Subject: Solar light tower for our hire fleet

Hello,

We hire out equipment to building sites, car parks and events, and need a self-contained solar light tower for places without mains power. We expect to take 600 a year.

Light: at least 40 W of LED lighting, 4.5 m or more above the ground, for ten hours at full brightness on a full charge. It should light by itself at dusk, save energy while nobody is near, and go out at dawn. On a normal night people are about for two of the ten hours; three hours of full sun must put that back. The panel must tilt anywhere from 15 to 35 degrees. Electrics to IP65; it stands outdoors all year.

Handling: our forklifts have tines of 125 x 45 mm and may come from a side or an end. Lowered, the tower must fit within 1.65 x 0.65 m and 2.6 m high, and weigh under 450 kg for our tail lifts. People walk past it, so nothing may reach outside that footprint when it is raised either.

Raising: one person, by hand, with no more than 150 N. The mast must stay wherever the operator lets go, and once it is up it must not depend on a brake alone. Any rope or chain that carries it must be at least five times as strong as its standing load.

Wind: raised on level ground, it must stand in 70 km/h. We lower it before storms.

It will be built by a steel fabricator with a small electronics line. They have one bending radius for each sheet gauge, and cannot make metal-core circuit boards.

Please send us a proposal.

Regards,
Fleet purchasing

# The design

**What the wind and the truck ask**

At 70 km/h the wind's pressure is 0.5 x 1.25 x 19.4² = 235 Pa. On a panel of 1.47 x 0.52 m, with a coefficient of 1.5, that is 270 N square to the glass, at 5.2 m height; I reckon with 275 N. This load sizes the mast, the tilt bracket and the base.

Nobody will reset the tilt before loading a truck, so the 2.6 m limit must hold at the steepest setting too. That caps the head's pivot at about 1.86 m above ground. I put it at 1.82 m.

**Standing up on a narrow base**

The base is 580 mm wide. Outriggers would steady it, but they reach outside the footprint, so weight must do the work. Two concrete blocks of 96 kg bring the tower to 400 kg. The righting moment sideways is 400 x 9.81 x 0.283 m = 1,110 N·m, and I estimate that it tips at about 92 km/h. Without the blocks, 208 kg would tip at 92 x √(208/400) = 66 km/h, which is too little.

The skid is welded from rectangular tube, 177.8 x 76.2 x 4.76 mm. Two cross tubes run the full width, and two lines of tube run lengthwise, each in three lengths welded between and outside them. Windows milled in the cross tubes join the bores, so tines enter from sides and ends. The clear opening is 168 x 67 mm. The cross tubes' midpoint lies at x = -125 mm, close to the midpoint of the two blocks at -118 mm.

**Five tubes rather than four**

A mast hinged halfway would swing the head through an arc of over 2 m and leave the panel upside down beside the base. A telescope goes straight up over its base.

The lamps start at about 1.85 m even with the pivot at its cap, so at least 2.65 m of lift is needed. Four tubes, with three joints of 883 mm, would only just reach that. I take five: four joints of 785 mm lift 3,140 mm and put the lamps almost half a metre higher, so their light carries further past vans and site huts. The price is one more rope and more pull on the winch. The shortest overlap is 272 mm, 2.9 times the inner tube's width; I want at least 2.5, so that the guides neither bind nor lean much.

The tubes are square, so the off-centre panel can turn them only as far as the guides' play allows. They run from 114.3 down to 38.1 mm in steps of 19.05 mm with 3.175 mm walls, which leaves 6.35 mm a side for guides and a 4 mm rope. At the steepest tilt the top tube sees about 275 N x 0.9 m = 250 N·m at the mouth below it. On 4,300 mm³ that is 58 MPa, low for S235 steel.

Acetal blocks in each mouth and under each foot bear on the tubes' corners, clear of the weld seam.

**One crank, four joints**

A single rope threaded through all the joints would let them rise in any order, and the drum would have to wind 3.14 m. I use four ropes in cascade: the winch lifts the second tube, and each tube's rise pulls up the next by as much. The drum winds only 785 mm. The price is tension, since a kilogram in the head counts four times. I estimate 1.8 kN in the winch rope. Rope of 4 mm, 7 x 19, holds 12 kN, and the sheaves' 52 mm pitch diameter is 13 rope diameters.

A bought hand winch with a load brake has a drum radius of 25 mm, gears of 4:1 and a crank of 230 mm. Without friction the hand needs 1,800 x 25 / 4 / 230 = 49 N; with friction I expect about 120 N. A direct drum would need 196 N before any friction. Full travel takes 20 turns.

**Seats, stops and the pin**

Lowered, the tubes stand on steel posts, not on the ropes. These seats line up holes through all five tubes for a 12 mm pin. Raised, the same pin goes through the outer tube 3 mm under the second tube's leg and backs up the brake and the winch rope. There it would carry 1.8 kN in the middle of 111 mm: 50 N·m, about 295 MPa, so it is a hardened pin. The shock of the 3 mm drop comes on top and has to be worked out before release. M8 stops on two opposite sides of each of the four lower tubes catch the foot coming up inside.

**Power kept in the head**

A battery in the base would save 5.6 kg aloft, or about 220 N in the winch rope, but it needs a cable that follows 3.14 m of travel. I put it under the panel's low end, where it roughly balances the panel about the tilt pivot. No cable runs down the mast.

Two lamps take 2.7 A at 9.3 V, 25 W each, and the whole draws about 55.5 W. Ten hours need 555 Wh; the lithium iron phosphate pack holds 656 Wh. A normal night takes 2 x 55.5 + 8 x 14 = 223 Wh, with the lamps at a quarter when nobody moves. The charger only switches, so the 130 W panel gives 7.2 A x 12.8 V = 92 W, or 276 Wh in three hours. A 100 W panel would give about 212 Wh and fall short.

The panel's own voltage tells dusk and dawn, and an infrared sensor on the head plate sees people. As metal-core boards are out, the LED boards are 1 mm FR4 with thermal vias. Six screws press each on a finned aluminium body.

**Made in a steel shop, 600 a year**

- Most skid and mast parts are sawn or laser cut, welded, then hot-dip galvanised, with open ends to drain. Sheaves and stop bosses are turned.
- Folded parts use two gauges, 1.52 mm bent at 1.6 mm and 3.04 mm bent at 3.2 mm. Thin sheet gets pressed-in nuts.
- The cover is two powder-coated halves that close round the mast from the sides.
- Panel rails and lamp bodies are aluminium extrusions; one rail section holds the laminate, the corner keys and the nuts.
- The battery tub, corner caps and 9,600 mouth guides a year justify moulds. The foot sliders come in four sizes of 600 each, so they are machined from plate.
- Winch, made-up ropes, laminate, battery, sensor, connectors and concrete blocks are bought.

**Building it from the inside out**

Weldments are galvanised first. Ropes are laid into the foot plates, and the tubes are nested from the smallest outward; guides, caps and sheaves close each mouth. The mast is bolted to the skid, then come ballast, end frames, cover, winch and pin. The head is built separately and bolted on. The battery tub is closed last, when all cables are connected.

**Check against the brief**

- Lamps at 4.5 m: met, 4.95 m at their lowest edge and steepest tilt.
- 40 W for ten hours: met by calculation, 50 W for more than 11.5 hours with a new pack. Cold and ageing together may take only 15% of its capacity (555 of 656 Wh are needed); the pack's maker must confirm that, or it must grow.
- Recharge in three hours of sun: met by calculation, 276 against 223 Wh, but not in frost. These cells must not be charged below 0 °C, so use all year needs a pack heater, which isn't in the model yet.
- Dusk, dimming and dawn: planned; the controller's circuit and software are still to be designed, then to be tested.
- Tilt of 15 to 35 degrees: met, 11.5 to 41.5.
- IP65: to be tested.
- Tines of 125 x 45 mm: met from sides and ends.
- Stowed size: met. It is 1,490 x 587 x 2,362 mm at middle tilt, 1,504 mm long at the flattest and 2,560 mm high at the steepest.
- Nothing outside the footprint when raised: missed. Standing straight it takes 1,504 x 587 mm of the 1,650 x 650 mm, but the play in the mast lets the head twist by about 6°, which alone can swing its high end some 40 mm outside, and lean adds to that. Guides and sliders that are set to each tube must cut the play to less than a third; the model does not have them yet.
- Mass: met, 400 kg against 450 kg.
- Hand force: about 120 N estimated; to be tested.
- Stays where let go, and not on a brake alone: the load brake holds it, up to about 55 km/h of wind; the pin backs it up, but must still be shown to survive the shock of the 3 mm drop. Above that, cranking down can slacken the rope, and a lull then drops the mast; the down-haul described below must keep the rope taut.
- Rope strength: met, 12 / 1.8 = 6.7 times standing. It is less while cranking, because of guide friction.
- Wind of 70 km/h: met by estimate; to be tested. The least margin is lengthwise at the steepest tilt, at about 80 km/h.
- Lowering before storms: missed once the wind is above about 55 km/h.

Above about 55 km/h, guide friction may keep the mast from sinking by its own weight, so it must come down early; a rising storm could still catch it raised and tip it. Before release it needs a down-haul that still brings it down at 70 km/h. Friction then grows to about 1.8 x (70/55)² = 2.9 kN, reckoned at the winch rope, against 1.8 kN of weight. The missing 1.1 kN is about 280 N at the top tube, which moves four times as far. That is almost twice the 150 N allowed for raising, so a plain hand line won't do. Its purchase, its path inside the footprint and a place for the slack of 3.14 m of travel have to be worked out, and the pull measured on a mast under side load. The model does not have one yet.

These weak spots stay open. The three upper ropes have no second catch; with people walking past, each needs one, still to be designed. The lamps tilt with the panel, so their beam leans towards its high end. The mast does not turn, so the forklift aims the panel. Please tell us whether these last two suit your sites.

design.py (build123d, millimetres) builds the pieces and their assembly, and ends with product, the parts list, where each made piece names the folder of its shop programs. Part 1 of 3:

FILE: design.py
"""Solar light tower: a ballast skid, a winched mast of five tubes, and a tilting head with panel, battery and two lamps."""
from math import acos, atan2, cos, degrees, pi, radians, sin, tan

from build123d import *


# Sheet and plate gauges, and the inner bend radius of the two that are folded
THIN, SHEET, PLATE, HEAVY, SLAB = 1.52, 3.04, 4.76, 6.35, 9.53
THIN_R, SHEET_R = 1.6, 3.2
CLEAR = {3: 3.4, 4: 4.5, 5: 5.5, 6: 6.6, 8: 9, 10: 11, 12: 13.5}
CLINCH = {5: (6.4, 8.7, 2), 6: (8.7, 11, 4), 8: (10.5, 12.7, 5.5)}  # hole, body, height
SIDES = (-1, 1)

# Skid; the pockets take fork tines of 125 x 45
BASE_L, BASE_W, BASE_H, TOP_W = 1460, 580, 545, 335
RUNNER_W, RUNNER_H, RUNNER_R = 177.8, 76.2, 7
BETWEEN = BASE_W - 2 * RUNNER_W
RUNNER_Y, FORK_X = (BASE_W - RUNNER_W) / 2, (-500, 250)
WINDOW_W, WINDOW_H, WINDOW_R = RUNNER_W - 2 * PLATE, RUNNER_H - 2 * PLATE, 4.5  # flush with the runners' bore
JOINTS_X = [-BASE_L / 2, *[x + s * RUNNER_W / 2 for x in FORK_X for s in SIDES], BASE_L / 2]
RUNNER_X = list(zip(JOINTS_X[::2], JOINTS_X[1::2]))
MEMBER_W, MEMBER_H, ANCHOR_Y = 50.8, 19.05, 70
DECK_RIM, DRAIN_D, DRAIN_X, FOOT_DRAIN_X = 28, 20, (0, 650), -35
DECK_Z = RUNNER_H + SHEET
BALLAST, BALLAST_OFF, BALLAST_EDGE, BALLAST_HOLE, ROD_L = (300, 390, 355), 75, 20, 16, 400
BALLAST_X = (-635, 400)  # bolt lines of the two blocks

# Cover
SKIRT_Z, KNEE_Z, SEAM_Y, SEAM_GAP, MAST_GAP, COVER_HOLE = 80, 108, 15, 0.5, 4, 7.5
LEAN = atan2((BASE_W - TOP_W) / 2, BASE_H - KNEE_Z)
LOW_Z, LOW_X, LOW_END_Y = 89, [356 * i for i in range(-2, 3)], 146
END_FLANGE, END_SCREW_Z, END_TOP_Y = 28, (157, 452), 48
END_SCREW_X = (BASE_L - END_FLANGE) / 2
SEAM_X = ((-620, -505), (-40, 255, 550))
STRIP_X, STRIP_W = ((-698, -340), (-200, 698)), 60
HATCH_Z, HATCH_IN, HATCH_LAP, HATCH_EDGE = (115, 514), 35, 28, 12
LABEL_AT, LABEL_SIZE, LABEL_T = (-643, 88), (98, 116), 0.76

# Mast; tube 0 is fixed. The tubes are ASTM A500 (within 0.5 to 0.8 across, wall within 10%), with their seams on the +x side
MAST_X, WALL, TUBE_R, STROKE = -270, 3.175, 6.35, 785
TUBE = (114.3, 95.25, 76.2, 57.15, 38.1)
TOP = (1260, 1362, 1490, 1625, 1752)
STOP_Z, STOP_Y, STOP_D = 992, 22, 8
BACK_STOP_Y = 32  # a second pair of stop bolts faces the first, so that the foot plate is caught whichever way it leans
BOSS_D, BOSS_LEAD, CAP_BACK = 19.05, 2, 2  # the stop bosses pass the mouth below them: they have a lead-in, and the caps stand back from the bore
SLIDER_T, SLIDER_R, SLIDER_LEAD, RELIEF, RELIEF_R, RIM_GAP = 16, 4, 1.5, 2, 6, 1.5
SLIDER_PLAY = (1, 1, 0.9, 0.8)  # a side: still free in the smallest bore, galvanised and 40 K warm
SLIDER_SCREW_IN, SLIDER_HOLE, SLIDER_BORE, SLIDER_BORE_H = 10, 11, 14, 9  # a steel sleeve in each hole takes the screw's clamping force
SEAT_D, SEAT_H = 19.05, 60  # lowered, each slider stands on a post on the foot plate below it
FOOT_PITCH = SLAB + SLIDER_T + SEAT_H
FOOT = [DECK_Z + SLAB] + [STOP_Z - STOP_D / 2 - STROKE + i * FOOT_PITCH for i in range(4)]
FOOT_L, FOOT_W, FOOT_BOLT_X, GUSSET, GUSSET_X = 260, 300, 100, 85, 40
POST_D, POST_HOLE, POST_H = 28.575, 38, FOOT[1] - SLAB - SEAT_H - FOOT[0]  # on the mast foot; the second tube stands on it with a seat post as its leg
MEMBER_X = (BALLAST_X[0], MAST_X - FOOT_BOLT_X, MAST_X + FOOT_BOLT_X, BALLAST_X[1])
SLEEVE, SLEEVE_H, SLEEVE_GAP, APRON, APRON_Z = TUBE[0] + 2 * SHEET, 99, 0.5, 172, BASE_H + 1
BAND, EAR_OUT, EAR_R, WELD_GAP = 9, 13, 12, 1
GUIDE_LEG, GUIDE_H, GUIDE_T, GUIDE_PLAY, GUIDE_SEAT, GUIDE_HOLE, LIP_T = 25, 25, 2.5, 0.9, 0.3, 10, 3

# Lock pin: for transport it passes both walls of all five tubes; with the mast up it goes in from the +x side, under the second tube's leg
PIN_D, PIN_PLAY, PIN_TIP, PIN_NOSE, PIN_BEND, PIN_TRAVEL = 12, 0.5, 75, 3, 15, 190
LOCK_Z, LOCK_D = 595, 18  # the sliding tubes' holes may lie 3 off
CLIP_D, CLIP_Y, CLIP_LEG, CLIP_EYE, CLIP_GRIP, CLIP_TRAVEL = 2.5, 65, 18, 9, 0.2, 90  # an R-clip behind the far sleeve keeps the pin in
SAFETY_Z = FOOT[0] + POST_H + STROKE - PIN_D / 2 - 3  # just under the winch bracket's rim, where the R-clip goes in from above
HANDLE_Y, HANDLE_D, HANDLE_H = 98, 24, 42
LUG_X, LUG_W, LUG_H, SHELF_X, SHELF_Z = 35, 50, 92, -15, 614

# Ropes of 7 x 19 galvanised steel, 12 kN, and sheaves: OUT is from a tube's face, DOWN from its top
ROPE_D, NOTCH_W, NOTCH_L = 4, 8, 150  # a rope ends in the plane of its tube's face, and leaves it at under 1 degree by a long notch
BALL_D, SHANK_D, BALL_L, ROPE_HOLE, ROPE_SLIT = 9.6, 5.7, 20, 6.5, 4.763  # swaged ball ends; the slit passes the rope but not the shank
BALL_SEAT = (BALL_D ** 2 - ROPE_HOLE ** 2) ** 0.5 / 2
POCKET_W, POCKET_H = 11.113, 9
ADJUSTER_D, ADJUSTER_PITCH, ADJUSTER_L, ADJUSTER_DOWN = 12, 1.25, 22, 7  # takes up 9 of stretch; the ball passes its tapped hole
SHEAVE_D, SHEAVE_W, SHEAVE_BORE, PITCH_R, GROOVE_R, GROOVE_ANGLE = 56, 14, 14, 26, 2.2, 22.5
AXLE_D, AXLE_L, AXLE_OUT, AXLE_DOWN, SHEAVE_SLOT, BUSH_L = 12, 25, 20.5, 58, 58, 12
CHEEK_GAP, CHEEK_DOWN = AXLE_L - 2 * PLATE, 85
GUARD_OUT, GUARD_DOWN, GUARD_D, GUARD_L = 49, 30, 19.05, CHEEK_GAP - 0.3
HITCH_OUT = AXLE_OUT + PITCH_R - (TUBE[0] - TUBE[1]) / 2

# Winch, from the lower edge of its base
CHANNEL_W, CHANNEL_H, WINCH_H, WINCH_Z = 95.25, 25.4, 165, 750
WINCH_X = MAST_X - TUBE[0] / 2 - CHANNEL_H
WINCH_BOLTS, WELD_NUT_HOLE = ((-20, 16), (20, 16), (0, 55)), 12.5  # for DIN 929 M10 nuts
DRUM_AT, DRUM_R, COVER_R, GEARBOX_Y, CRANK_R, CRANK_ANGLE, TURNS = (-80, 142), 25, 72, -100, 230, 24, 20
MODULE, PINION, GEARS, MESH_ANGLE, GEAR_Y, GEAR_T = 1.75, 16, 4, -77, -29, 6
CRANK_AT = tuple(c + MODULE * PINION * (GEARS + 1) / 2 * f(radians(MESH_ANGLE)) for c, f in zip(DRUM_AT, (cos, sin)))

# Head: u runs up the slope from the low end, w up from the top of the frame
TILT, TILT_RANGE, PIVOT_Z, PIVOT_U, PIVOT_W, CLAMP_R, CLAMP_ANGLE = 26.5, 15, 1820, 484, -109, 66, -8
YOKE_X, YOKE_IN, YOKE_Z, SENSOR_X = (-30, 87), 100, TOP[4] + SLAB, 58
YOKE_BOLTS = [(x, s * 33) for x in (0, 70) for s in SIDES]
SADDLE_U, SADDLE_IN, SADDLE_GAP = (430, 590), YOKE_IN + 2 * SHEET, 36
SADDLE_SHIFT = 3  # slots let the saddles go loosely over the yoke and close on it
SADDLE_BOLTS = [(u, s * 32) for u in (448, 572) for s in SIDES]
HEAD_L, HEAD_W, RAIL_W, RAIL_H, RAIL_T = 1472, 520, 14.4, 40, 2
GLASS_T, CELL_T, BACK_T, GLASS_W, GLASS_IN = 3.2, 0.3, 1.5, -2.3, 4
CELL, CELL_PITCH, CELLS = (116, 157), (119.5, 161), (12, 3)
KEY_LEG, KEY_T, KEY_H, KEY_PLAY, KEY_SCREW = 57.15, 9.525, 18, 0.3, 45
KEY_AT = (RAIL_T, RAIL_T + 2 * KEY_PLAY)  # each leg lies against the wall that its screw draws it to
CAP_END, CAP_SIDE, CAP_LAP, CAP_T, CAP_PLAY = 62, 28, 12, 2.5, 0.2
SLOT_Y, UNDER = (HEAD_W - RAIL_W) / 2, -RAIL_H - SHEET
LID_U, CARRIER_U, CARRIER_RIM, TIE_U, TIE_W = (13, 333), (345, 615), 26, (875, 1275), 40
LID_SCREW_U, CARRIER_SCREW_U = (60, 300), (375, 538, 572)
RAIL_SCREWS = [(u, s * SLOT_Y) for u in LID_SCREW_U + CARRIER_SCREW_U + TIE_U for s in SIDES]
TUB_L, TUB_W, TUB_H, TUB_T, TUB_RIM, TUB_R, TUB_DRAFT = 286, 424, 72, 3.5, 17, 18, (5, 11)
TUB_U, TUB_RIM_R = sum(LID_U) / 2, 12
FOAM, FOAM_GAP, TUB_BOSS, SEAL_HOLE = 3, 2, 8.5, 9  # bosses on the tub's rim set the squeeze of its gasket
TUB_SCREW_U, TUB_RIB_PITCH = 87, 56
TUB_SCREWS = [(u, s * (TUB_W + TUB_RIM + 1) / 2) for u in (-TUB_SCREW_U, TUB_SCREW_U) for s in SIDES] + [
    (s * (TUB_L + TUB_RIM + 1) / 2, y) for s in SIDES for y in (-150, 0, 150)]
BATTERY, BATTERY_Y, STRAP_W, STRAP_FOOT = (200, 250, 60), -55, 40, 24
STRAP_U, STRAP_Y = BATTERY[0] / 2 + 15, [BATTERY_Y + s * (BATTERY[1] - STRAP_W) / 2 for s in SIDES]
PCB_T, CONTROL, CONTROL_AT, STANDOFF = 1.6, (130, 90), (-25, 135), 10
CONTROL_HOLES = [(a * (CONTROL[0] / 2 - 5), b * (CONTROL[1] / 2 - 5)) for a in SIDES for b in SIDES]
TERMINAL_X, TERMINAL_Y, TERMINAL_PITCH, SENSOR_PLUG = 59, (26, 13, -3, -24), 5.08, (40, -39)  # panel, battery, two lamps
GLANDS, ELBOW_H, ELBOW_L, BREATHER_AT, SWITCH_AT = [(115, 90 + 30 * i) for i in range(4)], 18, 28, (-115, 180), (72, 105)
SENSOR_THREAD, SENSOR_H = 22, 32
SENSOR_U, JUNCTION_U, CABLE_W, CABLE_D = 510, 720, -12, 5.8  # where the cables pass, start and run
GROMMET_HOLE, GROMMET_BORE = 12, 6
PLUG_H, PLUG_THREAD, SOCKET_D, SOCKET_H, SOCKET_L = 22, 8, 15, 25, 28  # lamps and sensor have M12 connectors to IEC 61076-2-101

# Lamps, with z up from the face that the board lies on
LAMP_L, LAMP_W, LAMP_U, LAMP_Y, LAMP_H, LAMP_SKIRT = 116, 150, 505, 155, 37, 10
SOCKET_HOLE, SOCKET_HOLES = 42, [(LAMP_U - (SOCKET_L - SOCKET_D / 2) / 2, s * LAMP_Y) for s in SIDES]  # a lamp comes down with its socket on
LAMP_BASE, LAMP_WALL, LAMP_EAR, FIN_T, FIN_Y = 10, 4, 14, 2.5, (16, 29, 42, 55)
LAMP_SCREWS = [(a * 45, b * (LAMP_W + LAMP_EAR - 1) / 2) for a in SIDES for b in SIDES]
LAMP_NUTS = [(LAMP_U + u, s * LAMP_Y + y) for s in SIDES for u, y in LAMP_SCREWS]
LENS, LENS_T, LENS_R = (LAMP_L, LAMP_W - 2 * LAMP_WALL - 1), 3, 4
LENS_GAP, SPACER_D, LENS_EDGE, LAMP_SEAL_T, LAMP_SEAL_W, LAMP_SEAL_R = 4, 7, 6, 6, 6.5, (6, 1.5)  # spacers set the squeeze
LENS_SCREWS = [(a * (LENS[0] / 2 - LENS_EDGE), b * (LENS[1] / 2 - LENS_EDGE)) for a in (-1, 0, 1) for b in (-1, 0, 1) if a or b]
LAMP_SEAL = [size - 2 * LENS_EDGE - SPACER_D for size in LENS]  # the gasket runs inside the screws
LAMP_OPENING = [size - 2 * LAMP_SEAL_W for size in LAMP_SEAL]
LED_BOARD, LED_T, PAD_T, LED_HOLE, LED_WIRE_X, LED_THREAD = (83, 108), 1, 0.25, 15, 16, 6
LED_SCREWS = [(x, s * y) for x, y in ((-36, 48.5), (0, 27.5), (36, 48.5)) for s in SIDES]

ON = (Align.CENTER, Align.CENTER, Align.MIN)
BELOW = (Align.CENTER, Align.CENTER, Align.MAX)


def at(point, way):
    """A place at a point, with its z axis along a direction."""
    return Location(Plane(origin=point, z_dir=way))


def half_width(z):
    """Half the cover's width at a height."""
    return BASE_W / 2 - (z - KNEE_Z) * tan(LEAN)


def on_slope(x, z, side, depth=0):
    """A place on the cover's sloping side, with z outward."""
    return at((x, side * half_width(z), z), (0, side * cos(LEAN), sin(LEAN))) * Pos(0, 0, -depth)


def trapezoid(low, high, inset):
    return [(s * (half_width(z) - inset), z) for s, z in ((-1, low), (1, low), (1, high), (-1, high))]


HATCH_SCREWS = [(0, HATCH_Z[1] - HATCH_EDGE)] + [(s * 138, HATCH_Z[0] + HATCH_EDGE) for s in SIDES] + [
    (s * (half_width(z) - HATCH_IN - HATCH_EDGE), z) for z in (193, 440) for s in SIDES]


def ears(i):
    """The four bolts of a tube's collar."""
    return [(a * (TUBE[i] / 2 + EAR_OUT), b * (TUBE[i] / 2 + EAR_OUT)) for a, b in ((1, 1), (-1, 1), (-1, -1), (1, -1))]


def folded(points, t, r):
    """The section of a sheet folded along a line of points; the sheet lies on the line's left."""
    with BuildSketch() as section:
        with BuildLine():
            Polyline(points)
            offset(amount=t, side=Side.LEFT, kind=Kind.INTERSECTION)
        make_face()
        for before, corner, after in zip(points, points[1:], points[2:]):
            left = (Vector(corner) - Vector(before)).cross(Vector(after) - Vector(corner)).Z > 0
            near, far = section.vertices().sort_by_distance((*corner, 0))[:2]
            fillet(near, r + t if left else r)
            fillet(section.vertices().sort_by_distance(far)[0], r if left else r + t)
    return section.sketch


def flange(start, end, t, r, height):
    """A flange folded up from the edge of a sheet that lies left of the way from start to end."""
    way = Vector(end) - Vector(start)
    with BuildPart() as p:
        with BuildSketch(Plane(origin=Vector(end), x_dir=(way.Y, -way.X, 0), z_dir=-way)):
            with Locations((0, r + t)):
                Circle(r + t)
                Circle(r, mode=Mode.SUBTRACT)
            Rectangle(r + t, r + t, align=Align.MIN, mode=Mode.INTERSECT)
            with Locations((r, r + t)):
                Rectangle(t, height - r - t, align=Align.MIN)
        extrude(amount=way.length)
    return p.part


def plate(outline, t, holes=()):
    """A flat piece from its outline and a list of (diameter, centres)."""
    with BuildPart() as p:
        with BuildSketch():
            add(outline)
            for d, centres in holes:
                with Locations(*centres):
                    Circle(d / 2, mode=Mode.SUBTRACT)
        extrude(amount=t)
    return p.part


def box_tube(w, h, wall, r, length):
    with BuildPart() as p:
        with BuildSketch():
            RectangleRounded(w, h, r)
            RectangleRounded(w - 2 * wall, h - 2 * wall, r - wall, mode=Mode.SUBTRACT)
        extrude(amount=length)
    return p.part


def ring(d, bore, length):
    with BuildPart() as p:
        Cylinder(d / 2, length, align=ON)
        Hole(bore / 2)
    return p.part


# ---- Skid and ballast

def make_runner(i):
    return box_tube(RUNNER_W, RUNNER_H, PLATE, RUNNER_R, RUNNER_X[i][1] - RUNNER_X[i][0])


def make_fork_tube():
    with BuildPart() as p:
        add(Pos(0, 0, -BASE_W / 2) * box_tube(RUNNER_W, RUNNER_H, PLATE, RUNNER_R, BASE_W))
        with BuildSketch(Plane.YZ):  # windows that let tines in from the ends of the runners
            with Locations(*[(0, s * RUNNER_Y) for s in SIDES]):
                RectangleRounded(WINDOW_H, WINDOW_W, WINDOW_R)
        extrude(amount=RUNNER_W, both=True, mode=Mode.SUBTRACT)
    return p.part


def make_skid_end():
    return plate(Rectangle(BETWEEN, RUNNER_H), PLATE)


def make_cross_member():
    return plate(Rectangle(MEMBER_W, BETWEEN), MEMBER_H, [(12, [(0, s * ANCHOR_Y) for s in SIDES])])


def deck_screws():
    """Where the cover and the end frames are screwed to the deck's rim: a point on its outer face, and the way out."""
    return [((x, s * (BASE_W / 2 - THIN), LOW_Z), (0, s, 0)) for s in SIDES for x in LOW_X] + [
        ((s * (BASE_L / 2 - THIN), b * LOW_END_Y, LOW_Z), (s, 0, 0)) for s in SIDES for b in SIDES]


def make_deck():
    x, y = [size / 2 - THIN - SHEET - SHEET_R for size in (BASE_L, BASE_W)]
    corners = [(-x, -y), (x, -y), (x, y), (-x, y)]
    floor = plate(Rectangle(2 * x, 2 * y), SHEET, [(CLEAR[12], [(m, s * ANCHOR_Y) for m in MEMBER_X for s in SIDES]), (DRAIN_D, [(d, 0) for d in (MAST_X + FOOT_DRAIN_X, *DRAIN_X)])])
    with BuildPart() as p:
        add(floor)
        for i in range(4):
            add(flange(corners[i - 1], corners[i], SHEET, SHEET_R, DECK_RIM))
        with Locations(*[Pos(0, 0, -RUNNER_H) * at(*screw) for screw in deck_screws()]):
            Hole(CLINCH[6][0] / 2, SHEET)
    return p.part


def make_ballast():
    with BuildPart() as p:
        with Locations((BALLAST_OFF, 0)):
            Box(*BALLAST, align=ON)
        chamfer(p.edges().group_by(Axis.Z)[-1], BALLAST_EDGE)
        with Locations(*[(0, s * ANCHOR_Y) for s in SIDES]):
            Hole(BALLAST_HOLE / 2)
    return p.part


# ---- Cover

def make_cover(side):
    line = [(side * BASE_W / 2, SKIRT_Z), (side * BASE_W / 2, KNEE_Z), (side * TOP_W / 2, BASE_H), (SEAM_Y + side * SEAM_GAP / 2, BASE_H)]
    section = folded(line[::side], THIN, THIN_R)
    with BuildPart() as p:
        with BuildSketch(Plane.YZ):
            add(section)
        extrude(amount=BASE_L / 2, both=True)
        with BuildSketch(Plane.XY.offset(BASE_H)):
            with Locations((MAST_X, 0)):
                RectangleRounded(TUBE[0] + 2 * MAST_GAP, TUBE[0] + 2 * MAST_GAP, TUBE_R)
            with Locations(*[(x, 0) for row in SEAM_X for x in row], *[(s * END_SCREW_X, side * END_TOP_Y) for s in SIDES]):
                Circle(COVER_HOLE / 2)
        extrude(amount=-THIN, mode=Mode.SUBTRACT)
        with Locations(*[at((x, side * BASE_W / 2, LOW_Z), (0, side, 0)) for x in LOW_X], *[on_slope(s * END_SCREW_X, z, side) for s in SIDES for z in END_SCREW_Z]):
            Hole(COVER_HOLE / 2, 2 * THIN)
    return p.part


def make_seam_strip(i):
    start, end = STRIP_X[i]
    return plate(Pos((start + end) / 2, SEAM_Y) * RectangleRounded(end - start, STRIP_W, 3), THIN, [(CLINCH[6][0], [(x, 0) for x in SEAM_X[i]])])


def end_nuts():
    """The clinch nuts of an end frame, which lies face down with its y upright."""
    upright = Plane.YZ.offset(-BASE_L / 2).location.inverse()
    return [Pos(y, z, THIN) for y, z in HATCH_SCREWS] + [
        upright * on_slope(-END_SCREW_X, z, s, 2 * THIN) * Rot(180, 0, 0) for s in SIDES for z in END_SCREW_Z] + [
        upright * at((-END_SCREW_X, s * END_TOP_Y, BASE_H - 2 * THIN), (0, 0, -1)) for s in SIDES]


def make_end_frame():
    back = 2 * THIN + THIN_R
    knee = KNEE_Z - back * tan(LEAN / 2)
    a, b, c, d = trapezoid(knee, BASE_H - back, back / cos(LEAN))
    with BuildPart() as p:
        with BuildSketch() as face:
            Polygon((a[0], SKIRT_Z), (b[0], SKIRT_Z), b, c, d, a, align=None)
            with BuildSketch(mode=Mode.SUBTRACT) as opening:
                Polygon(*trapezoid(HATCH_Z[0] + HATCH_LAP, HATCH_Z[1] - HATCH_LAP, HATCH_IN + HATCH_LAP), align=None)
                fillet(opening.vertices(), 10)
            with Locations(*[(s * LOW_END_Y, LOW_Z) for s in SIDES]):
                Circle(COVER_HOLE / 2, mode=Mode.SUBTRACT)
        extrude(face.sketch, amount=THIN)
        for start, end in ((b, c), (c, d), (d, a)):
            add(flange(start, end, THIN, THIN_R, END_FLANGE))
        with Locations(*end_nuts()):
            Hole(CLINCH[6][0] / 2, 2 * THIN)
    return p.part


def make_hatch():
    with BuildSketch() as outline:
        Polygon(*trapezoid(*HATCH_Z, HATCH_IN), align=None)
        fillet(outline.vertices(), 5)
    return plate(outline.sketch, THIN, [(CLEAR[6], HATCH_SCREWS)])


def make_rating_plate():
    return plate(RectangleRounded(*LABEL_SIZE, 8), LABEL_T)

# ---- Mast

def stop_screws(i):
    """The screws that end the next tube's travel: a point on this tube's face, and the way out."""
    z = FOOT[i + 1] + STROKE + STOP_D / 2 - FOOT[i]
    if i == 0:
        return [((a * TUBE[i] / 2, s * y, z), (a, 0, 0)) for a, y in zip(SIDES, (STOP_Y, BACK_STOP_Y)) for s in SIDES]
    return [((0, s * TUBE[i] / 2, z), (0, s, 0)) for s in SIDES]


def pin_holes(i):
    """The lock pin's holes through both walls of a tube: a point on its face, the way out, and the diameter."""
    lock = ((0, -TUBE[i] / 2, LOCK_Z - FOOT[i]), (0, -1, 0), LOCK_D if i else PIN_D + PIN_PLAY)
    safety = ((TUBE[i] / 2, 0, SAFETY_Z - FOOT[i]), (1, 0, 0), PIN_D + PIN_PLAY)
    return [lock] if i else [lock, safety]

def make_tube(i):
    with BuildPart() as p:
        add(box_tube(TUBE[i], TUBE[i], WALL, TUBE_R, TOP[i] - FOOT[i]))
        for point, way, d in pin_holes(i):
            with Locations(at(point, way)):
                Hole(d / 2)
        if i > 0:
            with BuildSketch(Plane.YZ.offset(-TUBE[i] / 2)):
                SlotOverall(2 * NOTCH_L, NOTCH_W, rotation=90)
            extrude(amount=WALL, mode=Mode.SUBTRACT)
        if i < 4:
            with BuildSketch(Plane.YZ.offset(-TUBE[i] / 2)):
                with Locations((0, TOP[i] - FOOT[i] - AXLE_DOWN)):
                    SlotOverall(SHEAVE_SLOT, CHEEK_GAP, rotation=90)
            extrude(amount=WALL, mode=Mode.SUBTRACT)
            with Locations(*[at(*screw) for screw in stop_screws(i)]):
                Hole(STOP_D / 2, WALL)
    return p.part


def make_stop_boss():
    """Welded to a tube and tapped with it, so that a stop screw has a thread as long as it is thick."""
    with BuildPart() as p:
        Cylinder(BOSS_D / 2, PLATE, align=ON)
        chamfer(p.edges().sort_by(Axis.Z)[-1], BOSS_LEAD)
        Hole(STOP_D / 2)
    return p.part


def make_mast_foot():
    bolts = [(a * FOOT_BOLT_X, b * ANCHOR_Y) for a in SIDES for b in SIDES]
    return plate(RectangleRounded(FOOT_L, FOOT_W, 12), SLAB, [(CLEAR[12], bolts), (DRAIN_D, [(FOOT_DRAIN_X, 0)])])


def make_gusset():
    toe = 12
    return plate(Polygon((toe, 0), (GUSSET, 0), (GUSSET, toe), (toe, GUSSET), (0, GUSSET), (0, toe), align=None), HEAVY)


def make_post(d, height):
    with BuildPart() as p:
        Cylinder(d / 2, height, align=ON)
    return p.part


def make_sleeve():
    """One of two angles, each of which lies on two faces of the outer tube."""
    edge, bend = TUBE[0] / 2 - SLEEVE_GAP, TUBE[0] / 2 - SHEET_R
    face = plate(Pos(-edge, 0) * Rectangle(edge + bend, SLEEVE_H, align=Align.MIN), SHEET, [(LOCK_D, [(0, LOCK_Z - APRON_Z - SHEET)])])
    with BuildPart() as p:
        add(face)
        add(flange((bend, 0), (bend, SLEEVE_H), SHEET, SHEET_R, SLEEVE / 2 + edge))
    return p.part


def tube_opening(i):
    """Passes the largest tube of its size; the piece is welded lying against the tube's winch side."""
    return Pos(WELD_GAP / 2, 0) * RectangleRounded(TUBE[i] + WELD_GAP, TUBE[i] + WELD_GAP, TUBE_R, mode=Mode.PRIVATE)


def make_apron():
    return plate(RectangleRounded(APRON, APRON, 6) - tube_opening(0), SHEET)


def make_pin_lug():
    with BuildSketch() as outline:
        Rectangle(LUG_W, LUG_H, align=(Align.MAX, Align.MIN))
        fillet(outline.vertices().group_by(Axis.X)[0], 14)
    return plate(outline.sketch, SHEET)


def make_pin_shelf():
    """A fork that stops the lock pin and keeps its handle upright."""
    with BuildSketch() as outline:
        with Locations((SHELF_X, -SLEEVE / 2)):
            Rectangle(LUG_X - SHELF_X, LUG_W, align=(Align.MIN, Align.MAX))
        with Locations((0, PIN_D / 2 - HANDLE_Y - LUG_W / 2)):
            SlotOverall(LUG_W, PIN_D + PIN_PLAY, rotation=90, mode=Mode.SUBTRACT)
        fillet(outline.vertices().group_by(Axis.Y)[0].sort_by(Axis.X)[:3], 3)
    return plate(outline.sketch, SHEET)


def make_winch_bracket():
    with BuildPart() as p:
        with BuildSketch():
            Rectangle(CHANNEL_H, CHANNEL_W, align=(Align.MIN, Align.CENTER))
            with Locations((HEAVY, 0)):
                Rectangle(CHANNEL_H, CHANNEL_W - 2 * HEAVY, align=(Align.MIN, Align.CENTER), mode=Mode.SUBTRACT)
        extrude(amount=WINCH_H)
        with Locations(*[at((0, y, z), (-1, 0, 0)) for y, z in WINCH_BOLTS]):
            Hole(WELD_NUT_HOLE / 2)
    return p.part


def collar_outline(i):
    with BuildSketch() as outline:
        Rectangle(TUBE[i] + 2 * BAND, TUBE[i] + 2 * BAND)
        for angle in (45, -45):
            SlotCenterToCenter((TUBE[i] + 2 * EAR_OUT) * 2 ** 0.5, 2 * EAR_R, rotation=angle)
    return outline.sketch


def make_collar(i):
    """Welded round a tube's mouth; the lug on the winch side, welded to both cheeks, takes the adjuster of the next sheave's rope."""
    hitch = -TUBE[i] / 2 - HITCH_OUT
    with BuildSketch() as outline:
        add(collar_outline(i))
        SlotCenterPoint((hitch / 2, 0), (hitch, 0), AXLE_L)
        add(tube_opening(i), mode=Mode.SUBTRACT)
    return plate(outline.sketch, HEAVY, [(CLEAR[8], ears(i))] + [(ADJUSTER_D, [(hitch, 0)])] * (i < 3))


def make_collar_cap(i):
    """One of two halves that keep the guides in a tube's mouth."""
    inset = WALL - CAP_BACK
    with BuildSketch() as outline:
        add(collar_outline(i))
        RectangleRounded(TUBE[i] - 2 * inset, TUBE[i] - 2 * inset, TUBE_R - inset, mode=Mode.SUBTRACT)
        split(bisect_by=Plane.XZ.offset(1))
    return plate(outline.sketch, PLATE, [(CLEAR[8], ears(i)[2:])])


def make_mouth_guide():
    """A corner block, lying on its lip; its origin is the outer corner of the tube's mouth."""
    slide = -(TUBE[0] - TUBE[1]) / 2 + GUIDE_PLAY
    back, seat = slide + GUIDE_T, -WALL - GUIDE_SEAT
    with BuildPart() as p:
        with BuildSketch() as wall:
            Polygon((back, back), (-GUIDE_LEG, back), (-GUIDE_LEG, slide), (slide, slide), (slide, -GUIDE_LEG), (back, -GUIDE_LEG), align=None)
            fillet(wall.vertices().sort_by_distance((0, 0, 0))[0], TUBE_R + GUIDE_T)
            fillet(wall.vertices().sort_by_distance((slide, slide, 0))[0], TUBE_R)
            for along in (-GUIDE_LEG + 2, -GUIDE_LEG + 8):
                for x, y, turn in ((along, (slide + seat) / 2, 0), ((slide + seat) / 2, along, 90)):
                    with Locations((x, y)):
                        Rectangle(2.4, seat - slide, rotation=turn)
        extrude(amount=GUIDE_H, taper=0.5)
        with BuildSketch() as lip:
            Polygon((BAND, BAND), (-GUIDE_LEG, BAND), (-GUIDE_LEG, slide), (slide, slide), (slide, -GUIDE_LEG), (BAND, -GUIDE_LEG), align=None)
            fillet(lip.vertices().sort_by_distance((slide, slide, 0))[0], TUBE_R)
            SlotCenterPoint(((EAR_OUT + 2) / 2, (EAR_OUT + 2) / 2), (EAR_OUT, EAR_OUT), 2 * EAR_R)
            with Locations((EAR_OUT, EAR_OUT)):
                Circle(GUIDE_HOLE / 2, mode=Mode.SUBTRACT)
        extrude(amount=-LIP_T)
    return p.part


def slider_screws(i):
    return [(0, s * (TUBE[i] / 2 - SLIDER_SCREW_IN)) for s in SIDES]


def foot_outline(i, gap, relieved):
    """Lies in the bore round tube i with that gap; the middle of each relieved side stands back, clear of the weld seam."""
    size = TUBE[i - 1] - 2 * (WALL + gap)
    with BuildSketch() as outline:
        RectangleRounded(size, size, SLIDER_R)
        with PolarLocations(size / 2 + RELIEF_R - RELIEF, relieved):
            SlotOverall(size / 2, 2 * RELIEF_R, rotation=90, mode=Mode.SUBTRACT)
    return outline.sketch


def make_foot_plate(i):
    """Welded at the tube's corners, so that the stop screws meet its bare rim. The rope is laid in through the slit."""
    anchor = (-TUBE[i] / 2, 0)
    with BuildSketch() as outline:
        add(foot_outline(i, RIM_GAP, 1))
        with Locations(anchor):
            Rectangle(BALL_D, ROPE_SLIT, align=(Align.MAX, Align.CENTER), mode=Mode.SUBTRACT)
    return plate(outline.sketch, SLAB, [(8, slider_screws(i)), (ROPE_HOLE, [anchor])])


def make_foot_slider(i):
    """Runs on its four corners, and keeps the rope's ball in its seat; the ball's pocket drains to the side."""
    outline = foot_outline(i, SLIDER_PLAY[i - 1], 4)
    with BuildPart() as p:
        extrude(outline, amount=SLIDER_T)
        chamfer(p.edges().group_by(Axis.Z)[0], SLIDER_LEAD)
        with Locations(*[at((x, y, 0), (0, 0, -1)) for x, y in slider_screws(i)]):
            CounterBoreHole(SLIDER_HOLE / 2, SLIDER_BORE / 2, SLIDER_BORE_H)
        if i == 1:
            Hole(POST_HOLE / 2)
        with BuildSketch(Plane.XY.offset(SLIDER_T)):
            SlotCenterPoint((-TUBE[i - 1] / 2, 0), (-TUBE[i] / 2, 0), POCKET_W)
        extrude(amount=-POCKET_H, mode=Mode.SUBTRACT)
    return p.part


def make_cheek():
    nose = GUARD_OUT + 13
    with BuildSketch() as outline:
        Polygon((0, -HEAVY), (-nose, -HEAVY), (-nose, -GUARD_DOWN - 8), (-AXLE_OUT - 22, -AXLE_DOWN), (-AXLE_OUT - 14, -CHEEK_DOWN), (0, -CHEEK_DOWN), align=None)
        fillet(outline.vertices().filter_by(lambda v: v.X < -1), 14)
    return plate(outline.sketch, PLATE, [(AXLE_D + PIN_PLAY, [(-AXLE_OUT, -AXLE_DOWN)]), (CLEAR[8], [(-GUARD_OUT, -GUARD_DOWN)])])


def make_sheave():
    centre, flare = PITCH_R - ROPE_D / 2 + GROOVE_R, radians(GROOVE_ANGLE)
    with BuildPart() as p:
        Cylinder(SHEAVE_D / 2, SHEAVE_W)
        Hole(SHEAVE_BORE / 2)
        chamfer(p.edges().filter_by(GeomType.CIRCLE).filter_by(lambda e: e.radius > SHEAVE_BORE), 0.5)
        with BuildSketch(Plane.XZ) as groove:
            tip = centre - GROOVE_R / sin(flare)
            Polygon((tip, 0), *[(SHEAVE_D, s * (SHEAVE_D - tip) * tan(flare)) for s in SIDES], align=None)
            fillet(groove.vertices().sort_by(Axis.X)[0], GROOVE_R)
        revolve(axis=Axis.Z, mode=Mode.SUBTRACT)
    return p.part


def make_rope_guard():
    return ring(GUARD_D, GUARD_D - 2 * PLATE, GUARD_L)


# ---- Tilt bracket

def make_head_plate():
    outline = Pos(sum(YOKE_X) / 2, 0) * RectangleRounded(YOKE_X[1] - YOKE_X[0], YOKE_IN - 6, 10)
    return plate(outline, SLAB, [(CLEAR[8], YOKE_BOLTS), (20.5, [(SENSOR_X, 0)]), (14, [(0, 0)])])


def make_yoke():
    y, pivot, bend = YOKE_IN / 2 + SHEET, PIVOT_Z - YOKE_Z, SHEET + SHEET_R + 2
    section = folded([(-y, 100), (-y, 0), (y, 0), (y, 100)], SHEET, SHEET_R)
    with BuildPart() as p:
        with BuildSketch(Plane.YZ):
            add(section)
        extrude(amount=150, both=True)
        with BuildSketch(Plane.XZ) as cheek:
            Polygon((YOKE_X[0], 0), (YOKE_X[1], 0), (YOKE_X[1], bend), (YOKE_X[1] + 40, pivot + 26), (YOKE_X[0], pivot + 26), align=None)
            fillet(cheek.vertices().group_by(Axis.Y)[-1], 10)
            with Locations((0, pivot)):
                Circle((12 + PIN_PLAY) / 2, mode=Mode.SUBTRACT)
            SlotArc(Edge.make_circle(CLAMP_R, start_angle=CLAMP_ANGLE - TILT_RANGE, end_angle=CLAMP_ANGLE + TILT_RANGE).moved(Pos(0, pivot)), 10 + PIN_PLAY, mode=Mode.SUBTRACT)
        extrude(amount=y, both=True, mode=Mode.INTERSECT)
        with Locations(*YOKE_BOLTS):
            Hole(CLEAR[8] / 2)
        with Locations((SENSOR_X, 0)):
            Hole(20.5 / 2)
    return p.part


def make_saddle(side):
    y, bend = SADDLE_IN / 2 + SHEET, UNDER - 25
    clamp = Vector(PIVOT_U, PIVOT_W) + Vector(CLAMP_R, 0).rotate(Axis.Z, CLAMP_ANGLE - TILT)
    section = folded([(side * y, -200), (side * y, UNDER), (side * SADDLE_GAP / 2, UNDER)][::side], SHEET, SHEET_R)
    with BuildPart() as p:
        with BuildSketch(Plane.YZ):
            add(section)
        extrude(amount=SADDLE_U[1])
        with BuildSketch(Plane.XZ) as cheek:
            Polygon((SADDLE_U[0], UNDER), (SADDLE_U[0], bend), (PIVOT_U - 18, PIVOT_W - 18), (clamp.X + 12, clamp.Y - 32), (SADDLE_U[1], bend), (SADDLE_U[1], UNDER), align=None)
            fillet(cheek.vertices().filter_by(lambda v: v.Y < UNDER - 1), 18)
            for centre, d in (((PIVOT_U, PIVOT_W), 12 + PIN_PLAY), (clamp, CLEAR[10])):
                with Locations(centre):
                    Circle(d / 2, mode=Mode.SUBTRACT)
        extrude(amount=y, both=True, mode=Mode.INTERSECT)
        with BuildSketch(Plane.XY.offset(UNDER)):
            with Locations(*[(u, y) for u, y in SADDLE_BOLTS if y * side > 0]):
                SlotCenterToCenter(SADDLE_SHIFT, CLEAR[8], rotation=90)
        extrude(amount=-SHEET, mode=Mode.SUBTRACT)
    return p.part


# ---- Head

def rail_section():
    """Across (from the outer face) and up: a groove for the laminate, a hollow for the corner key, a slot for M6 nuts."""
    groove = (GLASS_W + 0.5, GLASS_W - GLASS_T - CELL_T - BACK_T)
    key = [-RAIL_H / 2 + s * (KEY_H / 2 + KEY_PLAY) for s in SIDES]
    roof, lip, left, right = key[0] - RAIL_T, RAIL_T - RAIL_H, (RAIL_W - CLEAR[6]) / 2, (RAIL_W + CLEAR[6]) / 2
    outline = [(1, 0), (0, -1), (0, roof + 2), (0.8, roof + 1), (0, roof), (0, -RAIL_H), (left, -RAIL_H), (left, lip), (RAIL_T, lip), (RAIL_T, roof),
               (RAIL_W - RAIL_T, roof), (RAIL_W - RAIL_T, lip), (right, lip), (right, -RAIL_H), (RAIL_W, -RAIL_H),
               (RAIL_W, groove[1]), (RAIL_T, groove[1]), (RAIL_T, groove[0]), (RAIL_W, groove[0]), (RAIL_W, 0)]
    inner = RAIL_T + KEY_T + 2 * KEY_PLAY
    return outline, [(RAIL_T, key[0]), (inner, key[0]), (inner, key[1]), (RAIL_T, key[1])]


def make_rail(length, screw_y):
    """A mitred rail along x; the corner screws pass through its outer wall (0) or its inner wall (RAIL_W)."""
    outline, hollow = rail_section()
    with BuildPart() as p:
        with BuildSketch(Plane.YZ):
            Polygon(*outline, align=None)
            Polygon(*hollow, align=None, mode=Mode.SUBTRACT)
        extrude(amount=length / 2, both=True)
        for s in SIDES:
            split(bisect_by=Plane(origin=(s * length / 2, 0, 0), z_dir=(-s, -1, 0)))
        with Locations(*[at((s * (length / 2 - KEY_SCREW), screw_y, -RAIL_H / 2), (0, 1, 0)) for s in SIDES]):
            Cylinder(CLEAR[5] / 2, 4 * RAIL_T, mode=Mode.SUBTRACT)
    return p.part


KEY_HOLES = [((KEY_SCREW - KEY_AT[0], 0, 0), (0, -1, 0)), ((0, KEY_SCREW - KEY_AT[1], 0), (-1, 0, 0))]


def make_corner_key():
    with BuildPart() as p:
        with BuildSketch():
            Rectangle(KEY_LEG, KEY_T, align=Align.MIN)
            Rectangle(KEY_T, KEY_LEG, align=Align.MIN)
        extrude(amount=KEY_H / 2, both=True)
        with Locations(*[at(*screw) for screw in KEY_HOLES]):
            Hole(2.5)
    return p.part


def make_corner_cap():
    """Lies on the end rail's face (z = 0) with x along that rail, and laps the side rail."""
    with BuildPart() as p:
        for reach, length in ((CAP_END, -CAP_T), (CAP_END, CAP_LAP), (CAP_LAP, CAP_SIDE)):
            with BuildSketch() as section:
                with Locations((-CAP_T, 0)):
                    Rectangle(reach + CAP_T, RAIL_H + 2 * (CAP_PLAY + CAP_T), align=(Align.MIN, Align.CENTER))
                fillet(section.vertices().group_by(Axis.X)[0], CAP_T)
                if length > 0:
                    Rectangle(CAP_END, RAIL_H + 2 * CAP_PLAY, align=(Align.MIN, Align.CENTER), mode=Mode.SUBTRACT)
            extrude(amount=length, taper=0.5)
        with Locations((KEY_SCREW, 0)):
            Hole(CLEAR[5] / 2)
    return p.part


def under_rails(u, ears_from, ears_to):
    """A sheet between the side rails, with ears that reach under them."""
    with BuildSketch() as outline:
        with Locations((sum(u) / 2, 0)):
            Rectangle(u[1] - u[0], HEAD_W - 2 * RAIL_W - 4)
        with Locations(((ears_from + ears_to) / 2, 0)):
            RectangleRounded(ears_to - ears_from, HEAD_W, 4)
    return outline.sketch


def make_carrier():
    (low, high), y = [u - s * (SHEET + SHEET_R) for u, s in zip(CARRIER_U, SIDES)], HEAD_W / 2 - RAIL_W - 2
    floor = plate(under_rails((low, high), low + 8, high - 8), SHEET, [
        (CLEAR[6], RAIL_SCREWS[4:10]), (CLINCH[8][0], SADDLE_BOLTS), (CLINCH[5][0], LAMP_NUTS), (GROMMET_HOLE, [(SENSOR_U, 0)]), (SOCKET_HOLE, SOCKET_HOLES)])
    with BuildPart() as p:
        add(floor)
        add(flange((high, -y), (high, y), SHEET, SHEET_R, CARRIER_RIM))
        add(flange((low, y), (low, -y), SHEET, SHEET_R, CARRIER_RIM))
    return p.part


def make_tie_bar():
    return plate(RectangleRounded(TIE_W, HEAD_W, 4), SHEET, [(CLEAR[6], [(0, s * SLOT_Y) for s in SIDES])])


STRAP_STUDS = [(s * STRAP_U, y) for y in STRAP_Y for s in SIDES]
STANDOFFS = [(CONTROL_AT[0] + u, CONTROL_AT[1] + y) for u, y in CONTROL_HOLES]


def make_lid():
    half = (LID_U[1] - LID_U[0]) / 2
    return plate(under_rails((-half, half), CAP_SIDE + 4 - TUB_U, half - 8), SHEET, [
        (CLEAR[6], [(u - TUB_U, y) for u, y in RAIL_SCREWS[:4]]), (CLINCH[5][0], TUB_SCREWS), (5, STRAP_STUDS), (4.2, STANDOFFS), (12.2, GLANDS + [BREATHER_AT])])


def tub_body(inset):
    """The tub's outside, or with an inset of one wall its inside."""
    with BuildPart() as p:
        for depth in (0, TUB_H - inset):
            with BuildSketch(Plane.XY.offset(-depth)):
                RectangleRounded(*[size - 2 * inset - 2 * depth * tan(radians(d)) for size, d in zip((TUB_L, TUB_W), TUB_DRAFT)], TUB_R - inset)
        loft(ruled=True)
        fillet(p.edges().group_by(Axis.Z)[0], 6 - inset)
    return p.part


def tub_rim():
    return RectangleRounded(TUB_L + 2 * TUB_RIM, TUB_W + 2 * TUB_RIM, TUB_RIM_R)


def make_tub():
    rim = plate(tub_rim(), -TUB_T, [(CLEAR[5], TUB_SCREWS)])
    ribs = [(a * TUB_SCREW_U + b * TUB_RIB_PITCH / 2, s * (TUB_W / 2 - 6)) for a in SIDES for b in SIDES for s in SIDES]
    with BuildPart() as p:
        add(tub_body(0))
        add(rim)
        fillet(p.faces().filter_by(Plane.XY).group_by(Axis.Z)[-2][0].inner_wires().sort_by(SortBy.LENGTH)[-1].edges(), TUB_T / 2)
        with BuildSketch(Plane.XY.offset(-TUB_T)):
            with Locations(*ribs):
                Rectangle(3.8, 24)
        extrude(amount=-(TUB_H - 14), taper=0.7)
        add(tub_body(TUB_T), mode=Mode.SUBTRACT)
        with Locations(*TUB_SCREWS):
            add(ring(TUB_BOSS, CLEAR[5], FOAM_GAP))
        with Locations(SWITCH_AT):
            Hole(19.2 / 2)
    return p.part


def make_tub_gasket():
    return plate(tub_rim() - RectangleRounded(TUB_L - 2 * TUB_T, TUB_W - 2 * TUB_T, TUB_R - TUB_T), FOAM, [(SEAL_HOLE, TUB_SCREWS)])

def make_battery_strap():
    u, end, depth = BATTERY[0] / 2 + 2, BATTERY[0] / 2 + STRAP_FOOT, BATTERY[2] + FOAM_GAP
    section = folded([(end, 0), (u, 0), (u, -depth), (-u, -depth), (-u, 0), (-end, 0)], THIN, THIN_R)
    with BuildPart() as p:
        with BuildSketch(Plane.XZ):
            add(section)
        extrude(amount=STRAP_W / 2, both=True)
        add(Pos(0, 0, -depth - THIN) * flange((-u / 2, -STRAP_W / 2), (u / 2, -STRAP_W / 2), THIN, THIN_R, STRAP_FOOT))
        with Locations(*[(s * STRAP_U, 0) for s in SIDES]):
            Hole(CLEAR[5] / 2)
    return p.part


def make_controller():
    return plate(Rectangle(*CONTROL), PCB_T, [(3.2, CONTROL_HOLES)])

def lamp_section():
    y, wall, ear = LAMP_W / 2, LAMP_W / 2 - LAMP_WALL, LAMP_W / 2 + LAMP_EAR
    half = [(wall, 0), (wall, -LAMP_SKIRT), (y, -LAMP_SKIRT), (y, LAMP_H - LAMP_WALL), (ear, LAMP_H - LAMP_WALL), (ear, LAMP_H), (wall, LAMP_H), (wall, LAMP_BASE)]
    for fin in FIN_Y[::-1]:
        half += [(fin + FIN_T / 2, LAMP_BASE), (fin + FIN_T / 2, LAMP_H - 2), (fin - FIN_T / 2, LAMP_H - 2), (fin - FIN_T / 2, LAMP_BASE)]
    return half + [(-a, b) for a, b in half[::-1]]


def make_lamp_body():
    with BuildPart() as p:
        with BuildSketch(Plane.YZ):
            Polygon(*lamp_section(), align=None)
        extrude(amount=LAMP_L / 2, both=True)
        for d, depth, centres in ((3, LED_THREAD + 1, LED_SCREWS), (4, LAMP_BASE, LENS_SCREWS), (12, LAMP_BASE, [(0, 0)])):
            with Locations(*centres):
                Cylinder(d / 2, depth, align=ON, mode=Mode.SUBTRACT)
        with Locations(*LAMP_SCREWS):
            Hole(CLEAR[5] / 2)
    return p.part


def make_led_board(t=LED_T):
    return plate(Rectangle(*LED_BOARD), t, [(3.2, LED_SCREWS), (LED_HOLE, [(0, 0)])])


def make_lamp_gasket():
    return plate(RectangleRounded(*LAMP_SEAL, LAMP_SEAL_R[0]) - RectangleRounded(*LAMP_OPENING, LAMP_SEAL_R[1]), LAMP_SEAL_T)


def make_lamp_cover():
    return plate(RectangleRounded(*LENS, LENS_R), LENS_T, [(CLEAR[4], LENS_SCREWS)])


# ---- Bought parts

HEX = {5: (8, 3.5, 4.7, 6.2), 6: (10, 4, 5.2, 7), 8: (13, 5.3, 6.8, 9.2), 10: (16, 6.4, 8.4, 11.4), 12: (18, 7.5, 10.8, 14.4)}  # flats, head, nut, lock nut
WASHER = {6: (12, 6.4, 1.6), 8: (16, 8.4, 1.6), 10: (20, 10.5, 2), 12: (24, 13, 2.5)}
BIG_WASHER = (37, 13, 3)
ROUND_HEAD = {3: (5.6, 2.4, 2), 4: (7.6, 2.2, 2.5), 5: (9.5, 2.75, 3), 6: (10.5, 3.3, 4), 8: (14, 4.4, 5)}  # across, high, socket


def make_nut(d, flats, height, collar=0):
    with BuildPart() as p:
        with BuildSketch():
            RegularPolygon(flats / 2, 6, major_radius=False)
        extrude(amount=height)
        if collar:
            Cylinder(0.45 * flats, collar, align=ON)
        Hole(d / 2)
    return p.part


def make_bolt(d, length):
    with BuildPart() as p:
        with BuildSketch():
            RegularPolygon(HEX[d][0] / 2, 6, major_radius=False)
        extrude(amount=HEX[d][1])
        Cylinder(d / 2, length, align=BELOW)
    return p.part


def make_screw(d, length, head=None, domed=True):
    across, high, socket = head or ROUND_HEAD[d]
    with BuildPart() as p:
        Cylinder(across / 2, high, align=ON)
        fillet(p.edges().sort_by(Axis.Z)[-1], high * (0.8 if domed else 0.1) * min(1, (across - 1.2 * socket) / 2 / high * 1.2))
        Cylinder(d / 2, length, align=BELOW)
        with BuildSketch(Plane.XY.offset(high)):
            RegularPolygon(socket / 2, 6, major_radius=False)
        extrude(amount=-0.6 * high, mode=Mode.SUBTRACT)
    return p.part


def stepped(*steps, bore=0):
    """A round part from (diameter, from, to) along z."""
    with BuildPart() as p:
        for d, low, high in steps:
            with Locations((0, 0, low)):
                Cylinder(d / 2, high - low, align=ON)
        if bore:
            Hole(bore / 2)
    return p.part


def make_clinch_nut(d):
    hole, body, height = CLINCH[d]
    return stepped((hole, -0.9, 0), (body, 0, height), bore=d)


def make_axle():
    with BuildPart() as p:
        add(make_screw(AXLE_D - 0.02, AXLE_L, (18, 9, 6), domed=False))
        Cylinder(5, AXLE_L + 16, align=BELOW)
    return p.part


def make_rope_stop():
    """A ball end under the face of the plate that it pulls on."""
    with BuildPart() as p:
        with Locations((0, 0, -BALL_SEAT)):
            Sphere(BALL_D / 2)
            Cylinder(SHANK_D / 2, BALL_L - BALL_D / 2, align=ON)
        Hole(ROPE_D / 2)
    return p.part


def make_adjuster():
    """A hollow screw on the rope; the ball bears on its tip."""
    with BuildPart() as p:
        add(Pos(0, 0, ADJUSTER_L) * make_nut(ROPE_HOLE, 13, 4))
        add(ring(ADJUSTER_D, ROPE_HOLE, ADJUSTER_L))
    return p.part


def make_lock_pin():
    with BuildPart() as p:
        with BuildLine(Plane.YZ):
            FilletPolyline((PIN_TIP, 0), (-HANDLE_Y, 0), (-HANDLE_Y, SHELF_Z + 1 - LOCK_Z), radius=PIN_BEND)
        with BuildSketch(Plane.XZ.offset(-PIN_TIP)):
            Circle(PIN_D / 2)
        sweep()
        chamfer(p.edges().sort_by(Axis.Y)[-1], PIN_NOSE)
        with Locations(at((PIN_D / 2, CLIP_Y, 0), (1, 0, 0))):
            Hole(CLIP_D / 2 + 0.1)
    return p.part


def make_pin_clip():
    """Its straight leg passes through the lock pin, and its bowed leg presses on the pin's side."""
    bow = [Vector((PIN_D + CLIP_D) / 2 - CLIP_GRIP, 0).rotate(Axis.Z, angle) for angle in (30, 0, -30)]
    eye = [Vector(CLIP_EYE, CLIP_LEG + CLIP_EYE) + Vector(CLIP_EYE, 0).rotate(Axis.Z, angle) for angle in (180, 90, -30)]
    with BuildPart() as p:
        with BuildLine():
            Line((0, -CLIP_LEG), eye[0])
            loop, grip = ThreePointArc(*eye), ThreePointArc(*bow)
            Spline(eye[2], bow[0], tangents=[loop % 1, grip % 0])
            TangentArc(bow[2], (CLIP_EYE, 4 - CLIP_LEG), tangent=grip % 1)
        with BuildSketch(Plane.XZ.offset(CLIP_LEG)):
            Circle(CLIP_D / 2)
        sweep()
    return p.part


def make_slot_nut():
    """Its back is bevelled so that it rolls in through the rail's slot; its spring ball is left out"""
    with BuildPart() as p:
        Box(25, 10, 4.6, align=ON)
        chamfer(p.edges().filter_by(Axis.X).group_by(Axis.Z)[-1], 1.6)
        Box(25, 6.2, 1.4, align=BELOW)
        Hole(3)
    return p.part


def make_standoff():
    with BuildPart() as p:
        Cylinder(2.1, STANDOFF, align=ON)
        with Locations((0, 0, STANDOFF)):
            Hole(1.5, 4)
    return p.part


def make_lamp_plug():
    with BuildPart() as p:
        add(make_nut(6, 15, 3.5))
        add(stepped((12, -8, PLUG_H), (14, 3.5, PLUG_H - PLUG_THREAD - 1), bore=6))
    return p.part


def make_socket():
    """Angled, and moulded on its lead, which is drawn running through it"""
    outlet = at((0, 0, SOCKET_H), (-1, 0, 0))
    with BuildPart() as p:
        add(make_grip(SOCKET_D, SOCKET_H + SOCKET_D / 2))
        add(outlet * stepped((12, 0, SOCKET_L)))
        for place, d, length in ((Pos(), 12, PLUG_THREAD), (Pos(), 6, SOCKET_H), (outlet * Pos(0, 0, -4), 6.1, SOCKET_L + 4)):
            with Locations(place):
                Cylinder(d / 2, length, align=ON, mode=Mode.SUBTRACT)
    return p.part


def make_elbow_gland():
    outlet = at((0, 0, ELBOW_H), (1, 0, 0))
    with BuildPart() as p:
        add(make_nut(6, 15, 3.5))
        add(stepped((12, -8, 0), (14, 3.5, ELBOW_H)))
        add(outlet * stepped((15, -8, 11), (16.7, 11, ELBOW_L - 5), (14, ELBOW_L - 5, ELBOW_L)))
        with Locations((0, 0, ELBOW_H)):
            Cylinder(3, ELBOW_H + 8, align=BELOW, mode=Mode.SUBTRACT)
        with Locations(outlet * Pos(0, 0, -4)):
            Cylinder(3.05, ELBOW_L + 4, align=ON, mode=Mode.SUBTRACT)
    return p.part


def make_grip(d, length):
    with BuildPart() as p:
        Cylinder(d / 2, length, align=ON)
        fillet(p.edges().sort_by(Axis.Z)[-1], d / 5)
    return p.part


def make_winch():
    half = 40
    with BuildPart() as p:
        Box(3, 2 * half, WINCH_H, align=(Align.MAX, Align.CENTER, Align.MIN))
        for y in (-half, half - 3):
            with BuildSketch(Plane.XZ.offset(y)):
                Polygon((0, 0), (0, WINCH_H), (-122, 125), (-122, 16), (-104, 0), align=None)
            extrude(amount=3)
        with BuildSketch(Plane.XZ):
            with Locations(DRUM_AT):
                Circle(COVER_R)
        extrude(amount=half + 2, both=True)
        fillet(p.edges().filter_by(GeomType.CIRCLE).filter_by(lambda e: abs(e.center().Y) > half + 1), 1.5)
        with Locations((DRUM_AT[0] - DRUM_R, 0, DRUM_AT[1] - 10)):
            Box(44, 50, 2 * COVER_R, align=ON, mode=Mode.SUBTRACT)
        with Locations(at((DRUM_AT[0], 0, DRUM_AT[1]), (0, 1, 0))):
            Cylinder(COVER_R - 4, 2 * (GEAR_T - GEAR_Y) + 0.2, mode=Mode.SUBTRACT)
            Cylinder(6, 2 * half)
        with BuildSketch(Plane.XZ.offset(half)):
            with Locations((-83, 93)):
                RectangleRounded(116, 158, 16)
        extrude(amount=-GEARBOX_Y - half)
        chamfer(p.edges().group_by(Axis.Y)[0], 14, 7)
        with Locations(at((CRANK_AT[0], GEARBOX_Y, CRANK_AT[1]), (0, -1, 0))):
            Hole(10.05, GEAR_Y - GEARBOX_Y)
        with Locations(at((CRANK_AT[0], GEAR_Y + 1, CRANK_AT[1]), (0, -1, 0))):
            Cylinder(MODULE * (PINION + 3) / 2, GEAR_T + 1.1, align=ON, mode=Mode.SUBTRACT)
        with Locations(*[at((0, y, z), (1, 0, 0)) for y, z in WINCH_BOLTS]):
            Hole(CLEAR[10] / 2, 3)
    return p.part


def make_gear(teeth, turn):
    """Involute teeth of 20 degrees, one of them pointing at the angle turn."""
    r, pressure, backlash = MODULE * teeth / 2, radians(20), 0.2
    flank = []
    for height in (-1.25, -0.5, 0.25, 1):
        roll = acos(min(1, r * cos(pressure) / (r + height * MODULE)))
        flank.append((r + height * MODULE, degrees((pi * MODULE / 2 - backlash) / 2 / r + tan(pressure) - pressure - tan(roll) + roll)))
    tooth = [(radius, s * angle) for s in SIDES for radius, angle in flank[::-s]]
    with BuildPart() as p:
        with BuildSketch():
            Polygon(*[Vector(radius, 0).rotate(Axis.Z, turn + 360 * k / teeth + angle) for k in range(teeth) for radius, angle in tooth], align=None)
        extrude(amount=GEAR_T)
    return p.part


def make_drum():
    with BuildPart() as p:
        add(stepped((2 * DRUM_R - ROPE_D, GEAR_Y, -GEAR_Y), (110, GEAR_Y - GEAR_T, GEAR_Y)))
        add(Pos(0, 0, -GEAR_Y) * make_gear(GEARS * PINION, MESH_ANGLE))
        Hole(6.05)
    return p.part


def make_crank():
    with BuildPart() as p:
        add(stepped((20, GEARBOX_Y - GEAR_Y, 0.1), (44, 0.1, 33)))
        add(Pos(0, 0, GEARBOX_Y - GEAR_Y) * make_gear(PINION, MESH_ANGLE - CRANK_ANGLE + 180 / PINION))
        with BuildSketch(Plane.XY.offset(26)):
            SlotCenterPoint((0, -CRANK_R / 2), (0, -CRANK_R), 16)
        extrude(amount=7)
    return p.part


def make_crank_grip():
    with BuildPart() as p:
        add(make_grip(28, 98))
        add(make_grip(36, 20))
    return p.part
